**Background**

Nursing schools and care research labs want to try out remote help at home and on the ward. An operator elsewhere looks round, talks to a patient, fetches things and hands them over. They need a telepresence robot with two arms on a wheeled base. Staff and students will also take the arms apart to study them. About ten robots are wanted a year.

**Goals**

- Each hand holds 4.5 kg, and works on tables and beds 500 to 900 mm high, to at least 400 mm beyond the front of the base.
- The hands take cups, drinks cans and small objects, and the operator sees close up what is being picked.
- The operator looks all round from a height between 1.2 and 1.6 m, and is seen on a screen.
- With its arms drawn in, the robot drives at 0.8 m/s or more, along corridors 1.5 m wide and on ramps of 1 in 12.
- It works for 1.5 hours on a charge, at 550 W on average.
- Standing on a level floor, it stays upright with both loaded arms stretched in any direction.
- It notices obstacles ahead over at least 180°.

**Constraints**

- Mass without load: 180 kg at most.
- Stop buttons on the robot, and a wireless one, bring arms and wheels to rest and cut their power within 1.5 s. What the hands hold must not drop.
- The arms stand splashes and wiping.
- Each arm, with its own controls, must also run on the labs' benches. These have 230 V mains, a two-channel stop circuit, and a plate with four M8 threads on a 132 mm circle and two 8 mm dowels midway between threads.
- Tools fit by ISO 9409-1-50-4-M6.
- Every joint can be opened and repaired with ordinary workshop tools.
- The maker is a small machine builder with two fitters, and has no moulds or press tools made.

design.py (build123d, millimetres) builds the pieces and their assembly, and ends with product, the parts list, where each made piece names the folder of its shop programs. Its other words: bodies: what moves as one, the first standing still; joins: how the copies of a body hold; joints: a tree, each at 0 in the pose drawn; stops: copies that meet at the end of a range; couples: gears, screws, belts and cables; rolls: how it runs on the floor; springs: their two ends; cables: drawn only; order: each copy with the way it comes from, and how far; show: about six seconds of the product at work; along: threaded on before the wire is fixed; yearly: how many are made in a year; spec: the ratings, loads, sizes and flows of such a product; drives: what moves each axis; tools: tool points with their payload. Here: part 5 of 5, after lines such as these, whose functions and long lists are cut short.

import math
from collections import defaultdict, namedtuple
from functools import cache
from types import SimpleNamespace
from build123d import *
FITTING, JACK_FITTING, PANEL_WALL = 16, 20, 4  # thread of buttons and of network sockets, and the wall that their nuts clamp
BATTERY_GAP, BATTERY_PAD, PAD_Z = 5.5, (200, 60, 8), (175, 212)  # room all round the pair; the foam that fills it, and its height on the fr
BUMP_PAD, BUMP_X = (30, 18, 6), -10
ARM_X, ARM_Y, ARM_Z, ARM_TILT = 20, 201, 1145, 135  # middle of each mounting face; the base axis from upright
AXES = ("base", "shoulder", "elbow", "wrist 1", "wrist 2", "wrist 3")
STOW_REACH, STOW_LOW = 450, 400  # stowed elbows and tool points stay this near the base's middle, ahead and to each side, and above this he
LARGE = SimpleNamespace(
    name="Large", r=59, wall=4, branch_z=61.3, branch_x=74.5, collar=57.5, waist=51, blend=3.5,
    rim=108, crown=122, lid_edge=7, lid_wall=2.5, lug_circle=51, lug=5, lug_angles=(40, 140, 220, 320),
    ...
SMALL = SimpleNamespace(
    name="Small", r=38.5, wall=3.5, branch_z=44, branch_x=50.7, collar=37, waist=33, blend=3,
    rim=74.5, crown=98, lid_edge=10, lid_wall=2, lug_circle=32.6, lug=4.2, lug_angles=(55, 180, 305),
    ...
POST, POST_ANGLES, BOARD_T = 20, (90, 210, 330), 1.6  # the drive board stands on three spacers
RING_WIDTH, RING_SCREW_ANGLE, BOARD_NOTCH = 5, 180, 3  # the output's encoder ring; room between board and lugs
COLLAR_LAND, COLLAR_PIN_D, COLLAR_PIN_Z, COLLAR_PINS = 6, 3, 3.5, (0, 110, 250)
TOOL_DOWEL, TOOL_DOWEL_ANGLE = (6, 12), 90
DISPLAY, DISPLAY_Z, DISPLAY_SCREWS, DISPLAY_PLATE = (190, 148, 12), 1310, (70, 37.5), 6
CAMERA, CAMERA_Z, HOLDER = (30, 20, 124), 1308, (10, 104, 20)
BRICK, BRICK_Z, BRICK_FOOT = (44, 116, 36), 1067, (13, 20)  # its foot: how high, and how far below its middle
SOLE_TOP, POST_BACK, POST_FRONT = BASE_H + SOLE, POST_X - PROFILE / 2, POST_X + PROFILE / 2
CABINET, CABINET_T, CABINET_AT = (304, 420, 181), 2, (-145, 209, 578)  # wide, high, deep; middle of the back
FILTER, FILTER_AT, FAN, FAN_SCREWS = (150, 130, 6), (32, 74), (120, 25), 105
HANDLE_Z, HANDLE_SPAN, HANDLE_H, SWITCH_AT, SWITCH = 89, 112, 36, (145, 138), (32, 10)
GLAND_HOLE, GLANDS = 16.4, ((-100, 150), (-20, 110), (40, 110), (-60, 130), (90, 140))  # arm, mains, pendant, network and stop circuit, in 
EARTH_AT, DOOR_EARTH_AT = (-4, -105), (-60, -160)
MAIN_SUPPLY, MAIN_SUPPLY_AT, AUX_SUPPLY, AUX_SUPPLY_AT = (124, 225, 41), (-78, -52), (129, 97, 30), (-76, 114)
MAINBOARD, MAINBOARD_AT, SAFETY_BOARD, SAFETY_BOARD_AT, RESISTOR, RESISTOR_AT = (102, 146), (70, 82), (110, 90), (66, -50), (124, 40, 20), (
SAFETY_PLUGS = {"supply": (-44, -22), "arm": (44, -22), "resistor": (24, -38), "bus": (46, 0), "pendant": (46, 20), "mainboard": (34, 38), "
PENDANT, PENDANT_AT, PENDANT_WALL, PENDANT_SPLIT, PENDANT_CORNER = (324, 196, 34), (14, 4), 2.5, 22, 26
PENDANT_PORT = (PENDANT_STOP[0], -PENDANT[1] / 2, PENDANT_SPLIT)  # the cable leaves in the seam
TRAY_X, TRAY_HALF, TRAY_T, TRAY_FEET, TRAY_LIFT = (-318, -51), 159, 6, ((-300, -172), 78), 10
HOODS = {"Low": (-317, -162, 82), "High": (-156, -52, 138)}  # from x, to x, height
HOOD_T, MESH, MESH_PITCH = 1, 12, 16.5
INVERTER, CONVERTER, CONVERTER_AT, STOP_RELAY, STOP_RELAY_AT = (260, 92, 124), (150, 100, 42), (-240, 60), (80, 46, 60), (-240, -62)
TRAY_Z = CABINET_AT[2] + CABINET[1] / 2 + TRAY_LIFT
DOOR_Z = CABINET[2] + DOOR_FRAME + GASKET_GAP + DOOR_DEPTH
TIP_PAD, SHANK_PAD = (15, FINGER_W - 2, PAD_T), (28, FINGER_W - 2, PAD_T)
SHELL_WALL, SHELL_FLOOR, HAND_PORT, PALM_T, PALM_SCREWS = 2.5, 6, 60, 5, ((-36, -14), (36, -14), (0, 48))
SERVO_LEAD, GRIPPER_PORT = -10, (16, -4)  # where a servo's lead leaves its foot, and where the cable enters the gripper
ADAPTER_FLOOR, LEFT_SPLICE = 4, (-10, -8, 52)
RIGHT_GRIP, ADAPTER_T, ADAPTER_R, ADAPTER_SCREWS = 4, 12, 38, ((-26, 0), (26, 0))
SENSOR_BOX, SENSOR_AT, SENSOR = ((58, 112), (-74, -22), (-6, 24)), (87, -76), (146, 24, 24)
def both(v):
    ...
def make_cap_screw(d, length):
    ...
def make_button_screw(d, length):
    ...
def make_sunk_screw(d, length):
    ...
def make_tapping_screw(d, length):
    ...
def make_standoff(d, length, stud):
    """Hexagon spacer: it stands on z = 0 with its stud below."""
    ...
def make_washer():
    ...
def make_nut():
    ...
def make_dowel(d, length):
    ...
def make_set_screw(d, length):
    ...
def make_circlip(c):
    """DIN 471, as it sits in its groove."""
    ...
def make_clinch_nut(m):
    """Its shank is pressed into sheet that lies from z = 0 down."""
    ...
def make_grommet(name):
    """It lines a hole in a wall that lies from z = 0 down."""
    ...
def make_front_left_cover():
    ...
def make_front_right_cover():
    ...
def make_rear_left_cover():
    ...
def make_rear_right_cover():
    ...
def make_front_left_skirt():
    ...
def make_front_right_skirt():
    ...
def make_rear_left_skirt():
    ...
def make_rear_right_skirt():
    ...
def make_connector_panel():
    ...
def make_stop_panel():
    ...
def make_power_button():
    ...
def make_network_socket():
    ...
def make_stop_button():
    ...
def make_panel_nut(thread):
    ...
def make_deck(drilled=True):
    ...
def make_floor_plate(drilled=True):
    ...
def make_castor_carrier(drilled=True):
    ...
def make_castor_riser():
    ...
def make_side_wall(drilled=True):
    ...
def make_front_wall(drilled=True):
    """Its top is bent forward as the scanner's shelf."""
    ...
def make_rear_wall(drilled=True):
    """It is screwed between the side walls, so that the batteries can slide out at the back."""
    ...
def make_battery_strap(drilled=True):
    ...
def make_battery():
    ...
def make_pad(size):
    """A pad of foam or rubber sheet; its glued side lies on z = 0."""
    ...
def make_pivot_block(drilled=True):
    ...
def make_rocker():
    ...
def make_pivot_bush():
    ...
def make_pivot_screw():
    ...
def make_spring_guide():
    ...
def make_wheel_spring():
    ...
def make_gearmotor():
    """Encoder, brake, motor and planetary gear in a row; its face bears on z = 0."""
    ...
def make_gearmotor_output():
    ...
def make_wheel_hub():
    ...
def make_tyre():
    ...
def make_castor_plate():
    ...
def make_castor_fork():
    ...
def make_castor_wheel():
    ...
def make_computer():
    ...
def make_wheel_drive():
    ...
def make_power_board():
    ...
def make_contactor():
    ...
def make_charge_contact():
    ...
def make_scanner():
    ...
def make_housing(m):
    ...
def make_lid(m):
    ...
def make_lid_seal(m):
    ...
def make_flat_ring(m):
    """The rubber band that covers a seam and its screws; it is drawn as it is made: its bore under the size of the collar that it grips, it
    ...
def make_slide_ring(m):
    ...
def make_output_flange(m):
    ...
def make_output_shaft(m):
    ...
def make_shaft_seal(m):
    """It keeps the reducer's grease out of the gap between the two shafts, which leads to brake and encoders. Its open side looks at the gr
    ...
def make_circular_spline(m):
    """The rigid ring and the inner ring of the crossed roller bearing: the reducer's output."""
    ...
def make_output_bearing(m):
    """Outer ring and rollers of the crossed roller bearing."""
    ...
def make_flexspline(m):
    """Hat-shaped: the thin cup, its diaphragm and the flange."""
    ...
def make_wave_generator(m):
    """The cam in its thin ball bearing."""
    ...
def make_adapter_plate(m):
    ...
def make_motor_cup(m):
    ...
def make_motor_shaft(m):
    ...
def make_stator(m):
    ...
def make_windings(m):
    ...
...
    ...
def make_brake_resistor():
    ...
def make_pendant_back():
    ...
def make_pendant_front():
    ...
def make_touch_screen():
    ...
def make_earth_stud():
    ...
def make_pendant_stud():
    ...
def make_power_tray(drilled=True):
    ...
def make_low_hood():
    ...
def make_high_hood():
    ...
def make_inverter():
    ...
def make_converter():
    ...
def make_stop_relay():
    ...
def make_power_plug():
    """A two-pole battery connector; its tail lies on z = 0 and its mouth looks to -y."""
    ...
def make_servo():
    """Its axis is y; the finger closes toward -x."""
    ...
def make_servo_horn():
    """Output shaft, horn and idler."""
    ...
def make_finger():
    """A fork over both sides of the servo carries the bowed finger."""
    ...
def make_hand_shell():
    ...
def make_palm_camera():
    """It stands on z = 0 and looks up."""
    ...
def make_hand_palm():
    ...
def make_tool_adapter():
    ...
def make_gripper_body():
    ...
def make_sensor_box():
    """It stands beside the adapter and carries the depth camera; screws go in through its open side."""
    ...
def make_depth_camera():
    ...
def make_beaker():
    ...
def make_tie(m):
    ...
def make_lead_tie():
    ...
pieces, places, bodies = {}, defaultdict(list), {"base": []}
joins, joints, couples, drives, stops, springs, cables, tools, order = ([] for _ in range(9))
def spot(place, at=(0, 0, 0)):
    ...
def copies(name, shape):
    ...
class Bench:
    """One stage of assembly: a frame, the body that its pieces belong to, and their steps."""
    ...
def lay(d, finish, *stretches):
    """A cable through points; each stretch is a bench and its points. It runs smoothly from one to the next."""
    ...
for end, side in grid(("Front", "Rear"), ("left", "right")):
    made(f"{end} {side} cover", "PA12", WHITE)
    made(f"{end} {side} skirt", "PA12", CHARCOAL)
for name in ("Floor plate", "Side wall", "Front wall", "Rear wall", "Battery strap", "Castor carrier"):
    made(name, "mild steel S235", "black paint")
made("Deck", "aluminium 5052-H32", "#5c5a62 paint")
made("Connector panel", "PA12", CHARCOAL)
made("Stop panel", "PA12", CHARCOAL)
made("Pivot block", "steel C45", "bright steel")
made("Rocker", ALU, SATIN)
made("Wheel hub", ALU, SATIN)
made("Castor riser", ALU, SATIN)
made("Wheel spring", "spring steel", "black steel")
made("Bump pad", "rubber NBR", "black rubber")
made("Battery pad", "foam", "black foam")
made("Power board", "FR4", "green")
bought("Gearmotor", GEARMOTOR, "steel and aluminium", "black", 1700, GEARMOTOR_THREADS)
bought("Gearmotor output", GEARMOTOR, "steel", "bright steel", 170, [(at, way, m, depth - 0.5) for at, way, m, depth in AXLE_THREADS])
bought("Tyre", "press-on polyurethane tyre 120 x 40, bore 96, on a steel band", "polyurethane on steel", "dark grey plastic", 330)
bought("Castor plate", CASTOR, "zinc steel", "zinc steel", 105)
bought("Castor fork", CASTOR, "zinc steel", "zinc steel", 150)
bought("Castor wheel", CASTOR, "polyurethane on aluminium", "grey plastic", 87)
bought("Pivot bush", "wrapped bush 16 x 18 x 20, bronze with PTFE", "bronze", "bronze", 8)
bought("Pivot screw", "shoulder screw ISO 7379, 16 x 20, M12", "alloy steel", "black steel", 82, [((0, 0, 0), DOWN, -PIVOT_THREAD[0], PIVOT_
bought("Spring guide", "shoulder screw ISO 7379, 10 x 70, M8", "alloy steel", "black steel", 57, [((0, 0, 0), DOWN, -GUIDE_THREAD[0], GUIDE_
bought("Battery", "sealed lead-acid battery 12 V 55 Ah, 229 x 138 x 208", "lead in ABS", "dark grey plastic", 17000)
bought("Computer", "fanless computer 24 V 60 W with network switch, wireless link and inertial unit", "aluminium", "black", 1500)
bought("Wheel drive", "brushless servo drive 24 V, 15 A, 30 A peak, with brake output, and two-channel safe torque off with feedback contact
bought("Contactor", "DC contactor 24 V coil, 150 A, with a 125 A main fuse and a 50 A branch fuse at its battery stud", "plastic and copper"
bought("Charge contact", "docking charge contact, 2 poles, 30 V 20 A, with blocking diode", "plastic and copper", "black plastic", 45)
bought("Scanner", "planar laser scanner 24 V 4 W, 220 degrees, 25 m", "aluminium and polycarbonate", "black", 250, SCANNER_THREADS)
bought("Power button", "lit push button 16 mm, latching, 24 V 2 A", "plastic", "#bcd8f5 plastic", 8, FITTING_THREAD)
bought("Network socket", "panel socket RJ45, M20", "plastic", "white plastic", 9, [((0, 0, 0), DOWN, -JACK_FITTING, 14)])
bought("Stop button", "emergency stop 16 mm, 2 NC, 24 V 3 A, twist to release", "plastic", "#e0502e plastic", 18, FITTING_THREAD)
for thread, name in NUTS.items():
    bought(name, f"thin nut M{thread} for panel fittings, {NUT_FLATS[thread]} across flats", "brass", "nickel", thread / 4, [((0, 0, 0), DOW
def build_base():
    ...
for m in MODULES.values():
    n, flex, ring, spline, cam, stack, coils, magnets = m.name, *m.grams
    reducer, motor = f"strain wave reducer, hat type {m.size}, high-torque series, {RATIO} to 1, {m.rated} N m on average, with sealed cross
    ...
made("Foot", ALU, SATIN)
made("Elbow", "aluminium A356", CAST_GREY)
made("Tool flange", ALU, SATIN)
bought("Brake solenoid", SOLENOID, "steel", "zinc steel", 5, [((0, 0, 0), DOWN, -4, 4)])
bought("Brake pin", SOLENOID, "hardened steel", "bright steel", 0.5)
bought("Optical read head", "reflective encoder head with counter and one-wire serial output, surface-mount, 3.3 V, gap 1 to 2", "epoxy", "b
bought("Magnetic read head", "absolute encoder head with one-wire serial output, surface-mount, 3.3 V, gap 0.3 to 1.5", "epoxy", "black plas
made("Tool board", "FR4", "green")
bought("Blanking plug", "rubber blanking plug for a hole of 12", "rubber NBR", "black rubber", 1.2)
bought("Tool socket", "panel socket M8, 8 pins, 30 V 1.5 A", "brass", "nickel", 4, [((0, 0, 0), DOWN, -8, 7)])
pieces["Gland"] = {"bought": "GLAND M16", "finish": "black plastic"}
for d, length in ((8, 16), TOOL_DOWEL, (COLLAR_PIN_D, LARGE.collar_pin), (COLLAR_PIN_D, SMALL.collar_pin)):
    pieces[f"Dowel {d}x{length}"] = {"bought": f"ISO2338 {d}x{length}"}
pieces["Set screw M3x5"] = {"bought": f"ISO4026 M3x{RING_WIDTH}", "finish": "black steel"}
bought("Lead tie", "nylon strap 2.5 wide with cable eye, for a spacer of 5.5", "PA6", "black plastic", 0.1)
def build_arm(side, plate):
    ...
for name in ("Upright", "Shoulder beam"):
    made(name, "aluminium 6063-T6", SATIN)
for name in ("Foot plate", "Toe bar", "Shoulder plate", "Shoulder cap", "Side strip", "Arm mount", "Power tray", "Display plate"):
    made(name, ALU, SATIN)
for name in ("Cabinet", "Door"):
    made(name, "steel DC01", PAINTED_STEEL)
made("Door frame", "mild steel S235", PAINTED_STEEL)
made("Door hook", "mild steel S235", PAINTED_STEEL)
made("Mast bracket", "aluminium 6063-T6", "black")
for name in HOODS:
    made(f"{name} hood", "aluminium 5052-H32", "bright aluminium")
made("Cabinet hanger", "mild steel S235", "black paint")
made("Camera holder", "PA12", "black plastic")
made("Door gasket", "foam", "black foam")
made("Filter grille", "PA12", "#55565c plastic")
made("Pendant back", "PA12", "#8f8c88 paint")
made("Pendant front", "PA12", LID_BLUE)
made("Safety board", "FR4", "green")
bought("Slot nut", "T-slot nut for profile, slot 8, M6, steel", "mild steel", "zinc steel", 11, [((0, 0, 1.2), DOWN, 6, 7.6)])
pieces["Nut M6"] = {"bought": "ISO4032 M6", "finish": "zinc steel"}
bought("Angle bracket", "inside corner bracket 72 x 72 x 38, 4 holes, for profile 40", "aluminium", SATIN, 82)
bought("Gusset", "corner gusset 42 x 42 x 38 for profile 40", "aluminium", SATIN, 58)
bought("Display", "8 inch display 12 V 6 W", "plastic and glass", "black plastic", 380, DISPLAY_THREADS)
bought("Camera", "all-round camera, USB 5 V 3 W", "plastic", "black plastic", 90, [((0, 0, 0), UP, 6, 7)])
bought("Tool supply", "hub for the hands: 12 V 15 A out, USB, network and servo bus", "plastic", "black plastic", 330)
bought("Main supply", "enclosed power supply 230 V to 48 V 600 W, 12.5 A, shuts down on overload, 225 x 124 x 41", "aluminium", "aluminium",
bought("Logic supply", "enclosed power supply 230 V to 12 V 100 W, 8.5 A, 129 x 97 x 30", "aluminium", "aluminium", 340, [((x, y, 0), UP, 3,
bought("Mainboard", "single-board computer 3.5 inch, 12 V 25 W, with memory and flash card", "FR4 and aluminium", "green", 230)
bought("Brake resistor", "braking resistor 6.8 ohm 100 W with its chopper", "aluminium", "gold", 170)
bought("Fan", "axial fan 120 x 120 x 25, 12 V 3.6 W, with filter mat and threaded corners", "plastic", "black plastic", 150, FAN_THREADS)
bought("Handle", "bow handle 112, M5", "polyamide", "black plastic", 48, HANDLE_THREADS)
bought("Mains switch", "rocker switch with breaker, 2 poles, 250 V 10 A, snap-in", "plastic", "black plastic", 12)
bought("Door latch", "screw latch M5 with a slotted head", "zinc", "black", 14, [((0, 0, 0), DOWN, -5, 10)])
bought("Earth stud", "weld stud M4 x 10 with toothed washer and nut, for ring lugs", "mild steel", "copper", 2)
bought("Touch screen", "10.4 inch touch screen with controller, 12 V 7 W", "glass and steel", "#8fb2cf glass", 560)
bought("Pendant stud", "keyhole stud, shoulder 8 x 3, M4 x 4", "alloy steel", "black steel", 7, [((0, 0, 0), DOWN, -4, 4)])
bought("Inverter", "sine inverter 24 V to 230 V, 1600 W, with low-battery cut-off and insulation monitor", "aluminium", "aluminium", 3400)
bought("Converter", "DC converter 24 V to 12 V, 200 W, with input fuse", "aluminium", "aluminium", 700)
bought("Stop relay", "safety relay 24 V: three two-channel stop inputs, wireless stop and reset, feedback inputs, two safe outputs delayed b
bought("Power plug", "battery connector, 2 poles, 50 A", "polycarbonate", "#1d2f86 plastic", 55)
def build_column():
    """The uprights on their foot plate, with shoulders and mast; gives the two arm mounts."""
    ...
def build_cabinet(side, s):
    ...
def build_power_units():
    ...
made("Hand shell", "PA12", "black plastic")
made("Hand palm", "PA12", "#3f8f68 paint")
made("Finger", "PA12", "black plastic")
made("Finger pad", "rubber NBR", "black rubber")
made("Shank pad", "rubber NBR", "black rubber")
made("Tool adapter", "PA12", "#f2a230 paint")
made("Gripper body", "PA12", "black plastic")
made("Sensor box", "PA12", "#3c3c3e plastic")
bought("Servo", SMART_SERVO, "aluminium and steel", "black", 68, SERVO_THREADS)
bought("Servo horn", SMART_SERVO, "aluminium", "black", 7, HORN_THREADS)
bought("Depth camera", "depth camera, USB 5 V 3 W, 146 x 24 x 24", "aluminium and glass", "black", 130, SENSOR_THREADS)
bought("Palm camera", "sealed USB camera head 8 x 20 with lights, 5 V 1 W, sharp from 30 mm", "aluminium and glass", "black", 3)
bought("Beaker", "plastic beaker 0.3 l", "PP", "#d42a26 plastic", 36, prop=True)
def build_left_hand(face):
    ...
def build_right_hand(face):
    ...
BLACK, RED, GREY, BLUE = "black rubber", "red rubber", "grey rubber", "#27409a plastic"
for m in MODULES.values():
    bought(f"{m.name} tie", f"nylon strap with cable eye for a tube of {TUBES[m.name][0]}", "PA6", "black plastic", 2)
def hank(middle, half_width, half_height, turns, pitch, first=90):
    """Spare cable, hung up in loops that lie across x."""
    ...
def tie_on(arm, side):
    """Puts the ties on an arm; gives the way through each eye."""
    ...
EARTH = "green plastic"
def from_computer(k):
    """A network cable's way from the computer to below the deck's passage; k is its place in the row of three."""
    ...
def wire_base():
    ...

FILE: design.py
def wire_cabinet(box, arm, s):
    """The leads inside a cabinet, and those that come to its five glands."""
    base, (w, h, _), t = Bench(Location(), "base"), CABINET, CABINET_T
    gate = [[(x, y - h / 2, z) for y in (-42, -26, 0, 8, 24)] for x, z in GLANDS]
    board, mains, logic = t + 8 + BOARD_T, (MAIN_SUPPLY_AT[0], MAIN_SUPPLY_AT[1] - MAIN_SUPPLY[1] / 2 + 8), (AUX_SUPPLY_AT[0], AUX_SUPPLY_AT[1] - AUX_SUPPLY[1] / 2 + 8)
    down = lambda at, dx=0, dy=0, z=t + 16: [(at[0] + dx, at[1] + dy, z + 42), (at[0] + dx, at[1] + dy, z)]
    safety, main, switch = lambda name, dx=0: down(SAFETY_BOARD_AT, SAFETY_PLUGS[name][0] + dx, SAFETY_PLUGS[name][1], board), lambda dx: down(MAINBOARD_AT, dx, -40, board), lambda dy: [(w / 2 - 45, SWITCH_AT[0] + dy, SWITCH_AT[1]), (w / 2 - 20, SWITCH_AT[0] + dy, SWITCH_AT[1])]
    earth, door = down(EARTH_AT, z=t + 8), DOOR_Z - t - 8
    for d, finish, points in ((3, "brown plastic", switch(-8)[::-1] + down(mains, -50)), (3, "blue plastic", switch(8)[::-1] + down(mains, -40)), (3, EARTH, switch(0)[::-1] + earth),
                              *[(3, colour, down(mains, dx)[::-1] + [(mains[0] + dx, -40, 85)] + down(logic, dx)) for dx, colour in ((-50, "brown plastic"), (-40, "blue plastic"), (-30, EARTH))],
                              (3, EARTH, down(mains, -30)[::-1] + earth), (3, EARTH, earth[::-1] + [(40, -60, 120), (-30, -120, 130), (*DOOR_EARTH_AT, door - 30), (*DOOR_EARTH_AT, door)]),
                              (3, GREY, safety("arm")[::-1] + safety("bus")), (4, GREY, safety("pendant")[::-1] + [(118, -10, 62)] + main(24)),
                              (4, RED, down(mains, 40)[::-1] + safety("supply", 2.5)), (4, BLACK, down(mains, 20)[::-1] + safety("supply", -2.5)),
                              (4, "yellow plastic", down(logic, 45)[::-1] + main(-44)), (4, GREY, main(44)[::-1] + safety("mainboard")), (4, GREY, safety("resistor")[::-1] + down(RESISTOR_AT, 20, 0, t + RESISTOR[2])),
                              *[(1.6, colour, safety("fan", dx)[::-1] + [(dx - 10, 150, 70), (FILTER_AT[0] - 58, h / 2 - t - FAN[1], 74 + dx)]) for dx, colour in ((-1, RED), (1, BLACK))]):
        lay(d, finish, (box, *points))
    spare = hank((-72, 0, 570), 132, 128, 2.5, 11) if s < 0 else [(-28, 72, 600), (-62, 30, 470)]
    fall = [(-108, -215, 1098), (-85, -110, 1062), (-36, -62, 950), (-26, -70, 780), (-50, -50, 722)] if s < 0 else [(142, 205, 1085), (90, 110, 1000), (0, 76, 930), (-26, 72, 780)]
    under = [(-84, s * 14, 410), (-112, s * 24, 371), (-200, s * 30, 369), (-290, s * 45, 362)] + ([(-335, -70, 305)] if s < 0 else [(-335, 150, 295), (-310, 280, 295)])
    lay(10, BLACK, (arm.gland, (0, 0, -4), (0, 0, 22), (0, 0, 36)), (base, *fall, *spare, *under), (box, *gate[0], (20, -120, 110), *safety("arm")))
    slot = sum(HOODS["High"][:2]) / 2 + 10 * s
    feed = [(slot, 120, 852), (slot, 143, 835), (slot, 144, 806), (slot, 143, 791), (slot, 120, 779), (slot - 10, 60 + 8 * s, 779), (-160, 30 + 14 * s, 782), (-262, 40 * s, 740), (-285, 42 * s, 640), (-288, 42 * s, 420), (-300, 48 * s, 335)]
    lay(8, BLACK, (base, *feed, (-278, s * 209 + 20 - 50 * s, 298)), (box, *gate[1], (60, 0, 140), *switch(0)))
    deck = [(-104, s * 12, 352), (-118, s * 14, 369), (-150, s * 12, 370), (-215, s * 10, 371), (-292, s * 20, 358)] + ([(-320, -90, 300)] if s < 0 else [(-335, 130, 290), (-305, 240, 290)])
    lay(5, BLUE, (base, *from_computer(s), *deck), (box, *gate[3], (0, -60, 110), *main(0)))
    mesh, hood = (-264.25, -66 + s * MESH_PITCH / 2), TRAY_Z + TRAY_T + HOODS["Low"][2]  # the stop circuit, from the relay through the low hood
    relay = [(*mesh, TRAY_Z + TRAY_T + STOP_RELAY[2]), (*mesh, hood - 6), (*mesh, hood + 4), (-298, 6 * s - 40, hood + 16), (-332, 14 + 8 * s, 862), (-336, 34 + 8 * s, 770), (-322, 30 + 10 * s, 560), (-318, 30 + 10 * s, 350)]
    lay(7, BLACK, (base, *relay, *([(-305, 70, 296)] if s > 0 else [(-312, -40, 286), (-296, -250, 286)])), (box, *gate[4], (80, -90, 110), *safety("relay")))
    out = (PENDANT_AT[0] + PENDANT_PORT[0], PENDANT_AT[1] + PENDANT_PORT[1], DOOR_Z + PENDANT_PORT[2])
    y = spot(box.frame, out)[1]
    loops = hank((-412, y - 10, 310), 62, 122, 2.5 if s < 0 else 0.5, 9)
    lay(7, BLACK, (box, (out[0], out[1] + 14, out[2]), (out[0], out[1] - 4, out[2]), (out[0], out[1] - 24, out[2])), (base, *loops, (-320, y - 110, 240)), (box, *gate[2], *safety("pendant")))
    if s < 0:  # a light sleeve guards the right pendant's cable below the grommet
        lay(9, "light grey rubber", (box, (out[0], out[1] - 4, out[2]), (out[0], out[1] - 24, out[2])), (base, *loops[:2]))


def wire_hands(right, left):
    base, top, bottom = Bench(Location(), "base"), BRICK_Z + BRICK[1] / 2, BRICK_Z - BRICK[1] / 2
    upper, fore = tie_on(right, "right")
    plug, splice = [(37, -72, 65), (22, -57, 121)], (SENSOR_BOX[0][1] - 20, -45, 9)
    lay(5, BLACK, (base, (-31, -12, bottom), (-45, -60, 965), (-72, -200, 990), (-56, -300, 1060)), (right.joints[0].bench, (47, 60, 94)), (right.upper, (60, -81, -15), plug[0]))
    lay(14, BLACK, (right.upper, *plug))
    lay(5, BLACK, (right.upper, plug[1], *upper, (21, -57, 214), (59, -85, 275), (123, -74, 316)),
        (right.fore, (70, 9, -100), (52, -46, -25), (-22, -38, 41), (-45, 6, 92), *fore, (-85, -29, 197)),
        (right.face, (-6, 9, -166), (48, 22, -131), (95, 10, -54), (136, -20, -2), (130, -45, 9), splice))
    lay(3, BLACK, (right.face, splice, (116, -54, 12), (132, -70, 12), (134, SENSOR_AT[1], SENSOR_BOX[2][1])))
    lay(3, BLACK, (right.face, splice, (104, -36, 12), (120, -32, 16), (112, -14, 30), (50, -10, 34), (24, -6, 34), (*GRIPPER_PORT, ADAPTER_T + 8), (*GRIPPER_PORT, ADAPTER_T + 1.6)))
    upper, fore = tie_on(left, "left")
    lay(6, BLUE, (base, (-31, 10, top), (-45, 50, 1160), (-76, 150, 1140), (-68, 304, 1083)), (left.upper, (63, 83, -55), (27, 74, 73), *upper, (53, 35, 232), (156, 76, 281)),
        (left.fore, (88, -51, -156), (91, -75, -94), (-10, -52, -25), (-50, -8, 50), *fore, (-41, -21, 227), (-16, -59, 311)),  # a loop gives the elbow its range
        (left.face, (-51, -57, -87), (-68, -34, -18), (-78, -10, 40), (-64, 0, HAND_PORT), (-53, 0, HAND_PORT), (-43, 0, HAND_PORT), LEFT_SPLICE))
    lay(4, BLACK, (base, (-31, 0, top), (-34, 0, 1190), (-18, 0, 1250), (4, 0, 1285), (12, 0, CAMERA_Z - 8)))
    lay(4, "white plastic", (base, (-31, -10, top), (-28, -8, 1200), (10, -4, 1225), (POST_FRONT + DISPLAY_PLATE, 0, 1250)))


# ---------------------------------------------------------------- The whole robot, in its order of assembly
wheels = build_base()
mounts = build_column()
right_cabinet, left_cabinet = build_cabinet("right", -1), build_cabinet("left", 1)
build_power_units()
right, left = build_arm("right", mounts["right"]), build_arm("left", mounts["left"])
build_right_hand(right.face)
build_left_hand(left.face)
wire_base()
wire_cabinet(right_cabinet, right, -1)
wire_cabinet(left_cabinet, left, 1)
wire_hands(right, left)


def arm_move(side, angles, fingers=()):
    return {f"{side} {axis}": angle for axis, angle in zip(AXES, angles)} | {f"{side} finger {k + 1}": angle for k, angle in enumerate(fingers)}


if __name__ == "__main__":
    assembly = Compound(children=[
        *copies("Front left cover", make_front_left_cover()),  # Front left cover
        *copies("Front left skirt", make_front_left_skirt()),  # Front left skirt
        *copies("Front right cover", make_front_right_cover()),  # Front right cover
        *copies("Front right skirt", make_front_right_skirt()),  # Front right skirt
        *copies("Rear left cover", make_rear_left_cover()),  # Rear left cover
        *copies("Rear left skirt", make_rear_left_skirt()),  # Rear left skirt
        *copies("Rear right cover", make_rear_right_cover()),  # Rear right cover
        *copies("Rear right skirt", make_rear_right_skirt()),  # Rear right skirt
        *copies("Floor plate", make_floor_plate()),  # Floor plate
        *copies("Side wall", make_side_wall()),  # Side wall
        *copies("Front wall", make_front_wall()),  # Front wall
        *copies("Rear wall", make_rear_wall()),  # Rear wall
        *copies("Battery strap", make_battery_strap()),  # Battery strap
        *copies("Deck", make_deck()),  # Deck
        *copies("Connector panel", make_connector_panel()),  # Connector panel
        *copies("Stop panel", make_stop_panel()),  # Stop panel
        *copies("Pivot block", make_pivot_block()),  # Pivot block
        *copies("Rocker", make_rocker()),  # Rocker
        *copies("Wheel hub", make_wheel_hub()),  # Wheel hub
        *copies("Wheel spring", make_wheel_spring()),  # Wheel spring
        *copies("Bump pad", make_pad(BUMP_PAD)),  # Bump pad
        *copies("Battery pad", make_pad(BATTERY_PAD)),  # Battery pad
        *copies("Power board", make_power_board()),  # Power board
        *copies("Gearmotor", make_gearmotor()),  # Gearmotor
        *copies("Gearmotor output", make_gearmotor_output()),  # Gearmotor output
        *copies("Tyre", make_tyre()),  # Tyre
        *copies("Castor carrier", make_castor_carrier()),  # Castor carrier
        *copies("Castor riser", make_castor_riser()),  # Castor riser
        *copies("Castor plate", make_castor_plate()),  # Castor plate
        *copies("Castor fork", make_castor_fork()),  # Castor fork
        *copies("Castor wheel", make_castor_wheel()),  # Castor wheel
        *copies("Pivot bush", make_pivot_bush()),  # Pivot bush
        *copies("Pivot screw", make_pivot_screw()),  # Pivot screw
        *copies("Spring guide", make_spring_guide()),  # Spring guide
        *copies("Battery", make_battery()),  # Battery
        *copies("Computer", make_computer()),  # Computer
        *copies("Wheel drive", make_wheel_drive()),  # Wheel drive
        *copies("Contactor", make_contactor()),  # Contactor
        *copies("Charge contact", make_charge_contact()),  # Charge contact
        *copies("Scanner", make_scanner()),  # Scanner
        *copies("Power button", make_power_button()),  # Power button
        *copies("Network socket", make_network_socket()),  # Network socket
        *copies("Stop button", make_stop_button()),  # Stop button
        *copies("Panel nut", make_panel_nut(FITTING)),  # Panel nut
        *copies("Socket nut", make_panel_nut(JACK_FITTING)),  # Socket nut
        *copies("Large housing", make_housing(LARGE)),  # Large housing
        *copies("Large lid", make_lid(LARGE)),  # Large lid
        *copies("Large lid seal", make_lid_seal(LARGE)),  # Large lid seal
        *copies("Large slide ring", make_slide_ring(LARGE)),  # Large slide ring
        *copies("Large output flange", make_output_flange(LARGE)),  # Large output flange
        *copies("Large output shaft", make_output_shaft(LARGE)),  # Large output shaft
        *copies("Large adapter plate", make_adapter_plate(LARGE)),  # Large adapter plate
        *copies("Large motor cup", make_motor_cup(LARGE)),  # Large motor cup
        *copies("Large collar", make_collar(LARGE)),  # Large collar
        *copies("Large tube", make_tube(LARGE)),  # Large tube
        *copies("Large motor shaft", make_motor_shaft(LARGE)),  # Large motor shaft
        *copies("Large brake star", make_brake_star(LARGE)),  # Large brake star
        *copies("Large brake hub", make_brake_hub(LARGE)),  # Large brake hub
        *copies("Large friction ring", make_friction_ring(LARGE)),  # Large friction ring
        *copies("Large clutch spring", make_clutch_spring(LARGE)),  # Large clutch spring
        *copies("Large circlip", make_circlip(LARGE.circlip)),  # Large circlip
        *copies("Large drive board", make_drive_board(LARGE)),  # Large drive board
        *copies("Large flat ring", make_flat_ring(LARGE)),  # Large flat ring
        *copies("Large flexspline", make_flexspline(LARGE)),  # Large flexspline
        *copies("Large output bearing", make_output_bearing(LARGE)),  # Large output bearing
        *copies("Large circular spline", make_circular_spline(LARGE)),  # Large circular spline
        *copies("Large wave generator", make_wave_generator(LARGE)),  # Large wave generator
        *copies("Large stator", make_stator(LARGE)),  # Large stator
        *copies("Large windings", make_windings(LARGE)),  # Large windings
        *copies("Large rotor", make_rotor(LARGE)),  # Large rotor
        *copies("Large bearing inner", make_bearing_inner(LARGE.seat)),  # Large bearing inner
        *copies("Large bearing outer", make_bearing_outer(LARGE.seat)),  # Large bearing outer
        *copies("Large pilot inner", make_bearing_inner(LARGE.pilot)),  # Large pilot inner
        *copies("Large pilot outer", make_bearing_outer(LARGE.pilot)),  # Large pilot outer
        *copies("Large shaft seal", make_shaft_seal(LARGE)),  # Large shaft seal
        *copies("Large wave spring", make_wave_spring(LARGE)),  # Large wave spring
        *copies("Large code disc", make_code_disc(LARGE)),  # Large code disc
        *copies("Large encoder ring", make_encoder_ring(LARGE)),  # Large encoder ring
        *copies("Small housing", make_housing(SMALL)),  # Small housing
        *copies("Small lid", make_lid(SMALL)),  # Small lid
        *copies("Small lid seal", make_lid_seal(SMALL)),  # Small lid seal
        *copies("Small slide ring", make_slide_ring(SMALL)),  # Small slide ring
        *copies("Small output flange", make_output_flange(SMALL)),  # Small output flange
        *copies("Small output shaft", make_output_shaft(SMALL)),  # Small output shaft
        *copies("Small adapter plate", make_adapter_plate(SMALL)),  # Small adapter plate
        *copies("Small motor cup", make_motor_cup(SMALL)),  # Small motor cup
        *copies("Small collar", make_collar(SMALL)),  # Small collar
        *copies("Small tube", make_tube(SMALL)),  # Small tube
        *copies("Small motor shaft", make_motor_shaft(SMALL)),  # Small motor shaft
        *copies("Small brake star", make_brake_star(SMALL)),  # Small brake star
        *copies("Small brake hub", make_brake_hub(SMALL)),  # Small brake hub
        *copies("Small friction ring", make_friction_ring(SMALL)),  # Small friction ring
        *copies("Small clutch spring", make_clutch_spring(SMALL)),  # Small clutch spring
        *copies("Small circlip", make_circlip(SMALL.circlip)),  # Small circlip
        *copies("Small drive board", make_drive_board(SMALL)),  # Small drive board
        *copies("Small flat ring", make_flat_ring(SMALL)),  # Small flat ring
        *copies("Small flexspline", make_flexspline(SMALL)),  # Small flexspline
        *copies("Small output bearing", make_output_bearing(SMALL)),  # Small output bearing
        *copies("Small circular spline", make_circular_spline(SMALL)),  # Small circular spline
        *copies("Small wave generator", make_wave_generator(SMALL)),  # Small wave generator
        *copies("Small stator", make_stator(SMALL)),  # Small stator
        *copies("Small windings", make_windings(SMALL)),  # Small windings
        *copies("Small rotor", make_rotor(SMALL)),  # Small rotor
        *copies("Small bearing inner", make_bearing_inner(SMALL.seat)),  # Small bearing inner
        *copies("Small bearing outer", make_bearing_outer(SMALL.seat)),  # Small bearing outer
        *copies("Small pilot inner", make_bearing_inner(SMALL.pilot)),  # Small pilot inner
        *copies("Small pilot outer", make_bearing_outer(SMALL.pilot)),  # Small pilot outer
        *copies("Small shaft seal", make_shaft_seal(SMALL)),  # Small shaft seal
        *copies("Small wave spring", make_wave_spring(SMALL)),  # Small wave spring
        *copies("Small code disc", make_code_disc(SMALL)),  # Small code disc
        *copies("Small encoder ring", make_encoder_ring(SMALL)),  # Small encoder ring
        *copies("Foot", make_foot()),  # Foot
        *copies("Elbow", make_elbow()),  # Elbow
        *copies("Tool flange", make_tool_flange()),  # Tool flange
        *copies("Brake solenoid", make_brake_solenoid()),  # Brake solenoid
        *copies("Brake pin", make_brake_pin()),  # Brake pin
        *copies("Optical read head", make_read_head()),  # Optical read head
        *copies("Magnetic read head", make_read_head()),  # Magnetic read head
        *copies("Tool board", make_tool_board()),  # Tool board
        *copies("Blanking plug", make_blanking_plug()),  # Blanking plug
        *copies("Tool socket", make_tool_socket()),  # Tool socket
        *copies("Gland", make_gland()),  # Gland
        *copies("Dowel 8x16", make_dowel(8, 16)),  # Dowel 8x16
        *copies("Dowel 6x12", make_dowel(*TOOL_DOWEL)),  # Dowel 6x12
        *copies("Dowel 3x18", make_dowel(COLLAR_PIN_D, LARGE.collar_pin)),  # Dowel 3x18
        *copies("Dowel 3x6", make_dowel(COLLAR_PIN_D, SMALL.collar_pin)),  # Dowel 3x6
        *copies("Set screw M3x5", make_set_screw(3, RING_WIDTH)),  # Set screw M3x5
        *copies("Lead tie", make_lead_tie()),  # Lead tie
        *copies("Upright", make_upright()),  # Upright
        *copies("Shoulder beam", make_shoulder_beam()),  # Shoulder beam
        *copies("Foot plate", make_foot_plate()),  # Foot plate
        *copies("Toe bar", make_toe_bar()),  # Toe bar
        *copies("Shoulder plate", make_shoulder_plate()),  # Shoulder plate
        *copies("Shoulder cap", make_shoulder_cap()),  # Shoulder cap
        *copies("Mast bracket", make_mast_bracket()),  # Mast bracket
        *copies("Side strip", make_side_strip()),  # Side strip
        *copies("Arm mount", make_arm_mount()),  # Arm mount
        *copies("Power tray", make_power_tray()),  # Power tray
        *copies("Display plate", make_display_plate()),  # Display plate
        *copies("Cabinet", make_cabinet()),  # Cabinet
        *copies("Door", make_door()),  # Door
        *copies("Door frame", make_door_frame()),  # Door frame
        *copies("Door hook", make_door_hook()),  # Door hook
        *copies("Low hood", make_low_hood()),  # Low hood

        *copies("High hood", make_high_hood()),  # High hood
        *copies("Cabinet hanger", make_cabinet_hanger()),  # Cabinet hanger
        *copies("Camera holder", make_camera_holder()),  # Camera holder
        *copies("Door gasket", make_door_gasket()),  # Door gasket
        *copies("Filter grille", make_filter_grille()),  # Filter grille
        *copies("Pendant back", make_pendant_back()),  # Pendant back
        *copies("Pendant front", make_pendant_front()),  # Pendant front
        *copies("Safety board", make_safety_board()),  # Safety board
        *copies("Slot nut", make_slot_nut()),  # Slot nut
        *copies("Nut M6", make_nut()),  # Nut M6
        *copies("Angle bracket", make_angle_bracket()),  # Angle bracket
        *copies("Gusset", make_gusset()),  # Gusset
        *copies("Display", make_display()),  # Display
        *copies("Camera", make_camera()),  # Camera
        *copies("Tool supply", make_tool_supply()),  # Tool supply
        *copies("Main supply", make_main_supply()),  # Main supply
        *copies("Logic supply", make_logic_supply()),  # Logic supply
        *copies("Mainboard", make_mainboard()),  # Mainboard
        *copies("Brake resistor", make_brake_resistor()),  # Brake resistor
        *copies("Fan", make_fan()),  # Fan
        *copies("Handle", make_handle()),  # Handle
        *copies("Mains switch", make_mains_switch()),  # Mains switch
        *copies("Door latch", make_door_latch()),  # Door latch
        *copies("Earth stud", make_earth_stud()),  # Earth stud
        *copies("Touch screen", make_touch_screen()),  # Touch screen
        *copies("Pendant stud", make_pendant_stud()),  # Pendant stud
        *copies("Inverter", make_inverter()),  # Inverter
        *copies("Converter", make_converter()),  # Converter
        *copies("Stop relay", make_stop_relay()),  # Stop relay
        *copies("Power plug", make_power_plug()),  # Power plug
        *copies("Hand shell", make_hand_shell()),  # Hand shell
        *copies("Hand palm", make_hand_palm()),  # Hand palm
        *copies("Finger", make_finger()),  # Finger
        *copies("Finger pad", make_pad(TIP_PAD)),  # Finger pad
        *copies("Shank pad", make_pad(SHANK_PAD)),  # Shank pad
        *copies("Tool adapter", make_tool_adapter()),  # Tool adapter
        *copies("Gripper body", make_gripper_body()),  # Gripper body
        *copies("Sensor box", make_sensor_box()),  # Sensor box
        *copies("Servo", make_servo()),  # Servo
        *copies("Servo horn", make_servo_horn()),  # Servo horn
        *copies("Depth camera", make_depth_camera()),  # Depth camera
        *copies("Palm camera", make_palm_camera()),  # Palm camera
        *copies("Beaker", make_beaker()),  # Beaker
        *copies("Large tie", make_tie(LARGE)),  # Large tie
        *copies("Small tie", make_tie(SMALL)),  # Small tie
        *copies("Clinch nut M6", make_clinch_nut(6)),  # Clinch nut M6
        *copies("Wall grommet", make_grommet("Wall")),  # Wall grommet
        *copies("Cap screw M3x8", make_cap_screw(3, 8)),  # Cap screw M3x8
        *copies("Cap screw M6x16", make_cap_screw(6, 16)),  # Cap screw M6x16
        *copies("Cap screw M5x30", make_cap_screw(5, 30)),  # Cap screw M5x30
        *copies("Cap screw M5x16", make_cap_screw(5, 16)),  # Cap screw M5x16
        *copies("Floor grommet", make_grommet("Floor")),  # Floor grommet
        *copies("Sunk screw M6x35", make_sunk_screw(6, 35)),  # Sunk screw M6x35
        *copies("Button screw M4x8", make_button_screw(4, 8)),  # Button screw M4x8
        *copies("Cap screw M4x6", make_cap_screw(4, 6)),  # Cap screw M4x6
        *copies("Standoff M3x8", make_standoff(3, 8, 4)),  # Standoff M3x8
        *copies("Button screw M3x6", make_button_screw(3, 6)),  # Button screw M3x6
        *copies("Cap screw M5x12", make_cap_screw(5, 12)),  # Cap screw M5x12
        *copies("Sunk screw M6x14", make_sunk_screw(6, 14)),  # Sunk screw M6x14
        *copies("Deck grommet", make_grommet("Deck")),  # Deck grommet
        *copies("Tapping screw 2.9x9.5", make_tapping_screw(2.9, 9.5)),  # Tapping screw 2.9x9.5
        *copies("Tapping screw 4.2x16", make_tapping_screw(4.2, 16)),  # Tapping screw 4.2x16
        *copies("Sunk screw M8x30", make_sunk_screw(8, 30)),  # Sunk screw M8x30
        *copies("Button screw M6x16", make_button_screw(6, 16)),  # Button screw M6x16
        *copies("Button screw M6x14", make_button_screw(6, 14)),  # Button screw M6x14
        *copies("Hanger grommet", make_grommet("Hanger")),  # Hanger grommet
        *copies("Button screw M6x22", make_button_screw(6, 22)),  # Button screw M6x22
        *copies("Cap screw M6x25", make_cap_screw(6, 25)),  # Cap screw M6x25
        *copies("Sunk screw M6x16", make_sunk_screw(6, 16)),  # Sunk screw M6x16
        *copies("Button screw M4x10", make_button_screw(4, 10)),  # Button screw M4x10
        *copies("Button screw M6x20", make_button_screw(6, 20)),  # Button screw M6x20
        *copies("Cap screw M6x18", make_cap_screw(6, 18)),  # Cap screw M6x18
        *copies("Cap screw M6x28", make_cap_screw(6, 28)),  # Cap screw M6x28
        *copies("Clinch nut M3", make_clinch_nut(3)),  # Clinch nut M3
        *copies("Clinch nut M4", make_clinch_nut(4)),  # Clinch nut M4
        *copies("Button screw M4x12", make_button_screw(4, 12)),  # Button screw M4x12
        *copies("Button screw M4x6", make_button_screw(4, 6)),  # Button screw M4x6
        *copies("Button screw M5x10", make_button_screw(5, 10)),  # Button screw M5x10
        *copies("Button screw M6x10", make_button_screw(6, 10)),  # Button screw M6x10
        *copies("Standoff M5x22", make_standoff(5, 22, 5)),  # Standoff M5x22
        *copies("Pendant grommet", make_grommet("Pendant")),  # Pendant grommet
        *copies("Standoff M4x10", make_standoff(4, 10, 4)),  # Standoff M4x10
        *copies("Tray grommet", make_grommet("Tray")),  # Tray grommet
        *copies("Cap screw M4x25", make_cap_screw(4, 25)),  # Cap screw M4x25
        *copies("Cap screw M4x35", make_cap_screw(4, 35)),  # Cap screw M4x35
        *copies("Cap screw M4x12", make_cap_screw(4, 12)),  # Cap screw M4x12
        *copies("Standoff M3x20", make_standoff(3, 20, 4)),  # Standoff M3x20
        *copies("Button screw M3x8", make_button_screw(3, 8)),  # Button screw M3x8
        *copies("Button screw M3x10", make_button_screw(3, 10)),  # Button screw M3x10
        *copies("Cap screw M3x25", make_cap_screw(3, 25)),  # Cap screw M3x25
        *copies("Cap screw M3x10", make_cap_screw(3, 10)),  # Cap screw M3x10
        *copies("Cap screw M8x25", make_cap_screw(8, 25)),  # Cap screw M8x25
        *copies("Sunk screw M4x12", make_sunk_screw(4, 12)),  # Sunk screw M4x12
        *copies("Sunk screw M3x10", make_sunk_screw(3, 10)),  # Sunk screw M3x10
        *copies("Standoff M3x6", make_standoff(3, 6, 4)),  # Standoff M3x6
        *copies("Button screw M3x5", make_button_screw(3, 5)),  # Button screw M3x5
        *copies("Washer", make_washer()),  # Washer
        *copies("Cap screw M6x12", make_cap_screw(6, 12)),  # Cap screw M6x12
        *copies("Tapping screw 4.2x13", make_tapping_screw(4.2, 13)),  # Tapping screw 4.2x13
        *copies("Cap screw M3x35", make_cap_screw(3, 35)),  # Cap screw M3x35
        *copies("Cap screw M6x14", make_cap_screw(6, 14)),  # Cap screw M6x14
        *copies("Hand grommet", make_grommet("Hand")),  # Hand grommet
        *copies("Tapping screw 2.9x13", make_tapping_screw(2.9, 13)),  # Tapping screw 2.9x13
    ])

product = {
    "name": "Two-armed telepresence robot on a mobile base",
    "yearly": 10,
    "pieces": {k: v for k, v in pieces.items() if places.get(k)},
    "bodies": bodies,
    "joins": joins,
    "joints": joints,
    "couples": couples,
    "stops": stops,
    "springs": springs,
    "drives": drives,
    "tools": tools,
    # Stance: however the castors swivel, the front and the rear one touch 219 or more from the axle, and the robot stands in every pose of its loaded arms.
    # The computer reads both arms' angles from their mainboards, and sets the wheel drives' speed, ramp and current limit by the first row whose zone holds both elbows and both tool points, and whose slope covers what its inertial unit reads.
    # While the base moves, safety planes in each arm's controller keep the arms in that zone. Without the arms' angles, or where no row fits, as on a ramp with the arms out, the last row holds.
    "travel_limits": [
        {"arms": "stowed", "zone": {"x": [CABINET_AT[0], STOW_REACH], "y": list(both(STOW_REACH)), "z": [STOW_LOW, ARM_Z]},
         "m_per_s": 1, "m_per_s2": 1, "turn_deg_per_s": 30, "wheel_newton_metres": 20, "slope": "level", "stop_category": 1},
        {"arms": "stowed, on a ramp", "zone": {"x": [CABINET_AT[0], STOW_REACH], "y": list(both(STOW_REACH)), "z": [STOW_LOW, ARM_Z]},
         "m_per_s": 0.8, "m_per_s2": 1, "turn_deg_per_s": 30, "wheel_newton_metres": 20, "slope": "1 in 12", "stop_category": 1},
        {"arms": "out, ahead of the cabinets", "zone": {"x": [CABINET_AT[0], None]},
         "m_per_s": 0.3, "m_per_s2": 0.6, "turn_deg_per_s": 15, "wheel_newton_metres": 5, "slope": "level", "stop_category": 1},
        {"arms": "anywhere else", "m_per_s": 0, "wheel_brakes": "closed", "slope": "level"},
    ],
    "rolls": {"along": [1, 0, 0], "wheels": wheels},
    # Rails: 24 V from the two batteries (55 Ah) through the contactor's 125 A fuse. The power button alone works the contactor.
    #   Ahead of the contactor, behind its 50 A fuse, each on its own fuse on the power board: charge contact, the tray's tether plug and the contactor's coil.
    #   24 V 36 A, power board: two wheel drives (15 A each, with motor, brake and encoder), computer and scanner (4 A), stop relay (2 A).
    #   24 V 83 A, tray: inverter (74 A) and converter. 12 V 16 A from the converter: tool supply, and from it five finger servos (1.4 A each), cameras and display.
    #   230 V 7 A from the inverter, by each cabinet's switch with breaker: main supply (48 V 12.5 A) and logic supply (12 V 8.5 A: mainboard and pendant).
    #   Its earth core goes to the cabinet's stud, and on to both supplies and the door.
    #   48 V through the safety board's two transistor switches in a row, which start softly, along the arm's cable to its three large drive boards (plugs of 15 A), with the bus;
    #   from the elbow's board through a 7 A fuse to the three small ones and the tool board (plugs of 8 A). The safety board also feeds the fan, and the braking resistor with its chopper.
    #   Each drive board: three half bridges with current amplifiers for its motor (large 11 A, 15 peak; small 3 A, 4 peak), a switch for its brake solenoid, and both read heads.
    #   Each tool board: 24 V 0.6 A for the tool socket.
    #   The computer commands both wheel drives by a bus, and both mainboards and the tool supply by network cables.
    # Stop circuit: both contacts of each of the three stop buttons go to the stop relay, the pendants' by their safety boards and the base's by the power board.
    #   Any of them, or the wireless stop, stops the whole robot: RUNNING drops at once, and arms and wheels brake under power; 1 s later RUN_A and RUN_B drop, and each
    #   alone cuts the 48 V of both arms and the torque of both wheel drives, and all brakes close. The relay starts again only on a reset, and only if both safety boards and
    #   both wheel drives have reported off. Computer, scanner and cameras stay on, and the fingers stand still and keep their grip.
    "cables": cables,
    "order": order,
    "show": [
        {"move": {"roll": 300} | arm_move("right", (16, 2, 7, 44, -10, 30), (45, 45)) | arm_move("left", (-14, 12, -21, -14, -5, 0)), "seconds": 1.6},
        {"move": arm_move("right", (-1, 16, -35, 32, -34, 0)) | arm_move("left", (-8, 24, -14, -4, -19, 20)), "seconds": 1.3},
        {"move": arm_move("right", (), (-2, -2)), "seconds": 0.5},
        {"move": arm_move("right", (9, 12, -13, 33, -25, 25)) | arm_move("left", (-15, -3, 2, -12, 27, -120)), "seconds": 1.3},
        {"move": {"roll": 0} | arm_move("right", [0] * 6, (0, 0)) | arm_move("left", [0] * 6), "seconds": 1.6},
    ],
    # At 550 W the batteries give about two thirds of their 1320 Wh.
    "spec": {"grams": 174000, "volts": 24, "watts": 550, "run_hours": 1.5, "mates": [["Tool flange-1", "PCD 50"], ["Foot-1", "PCD 132"]]},
}
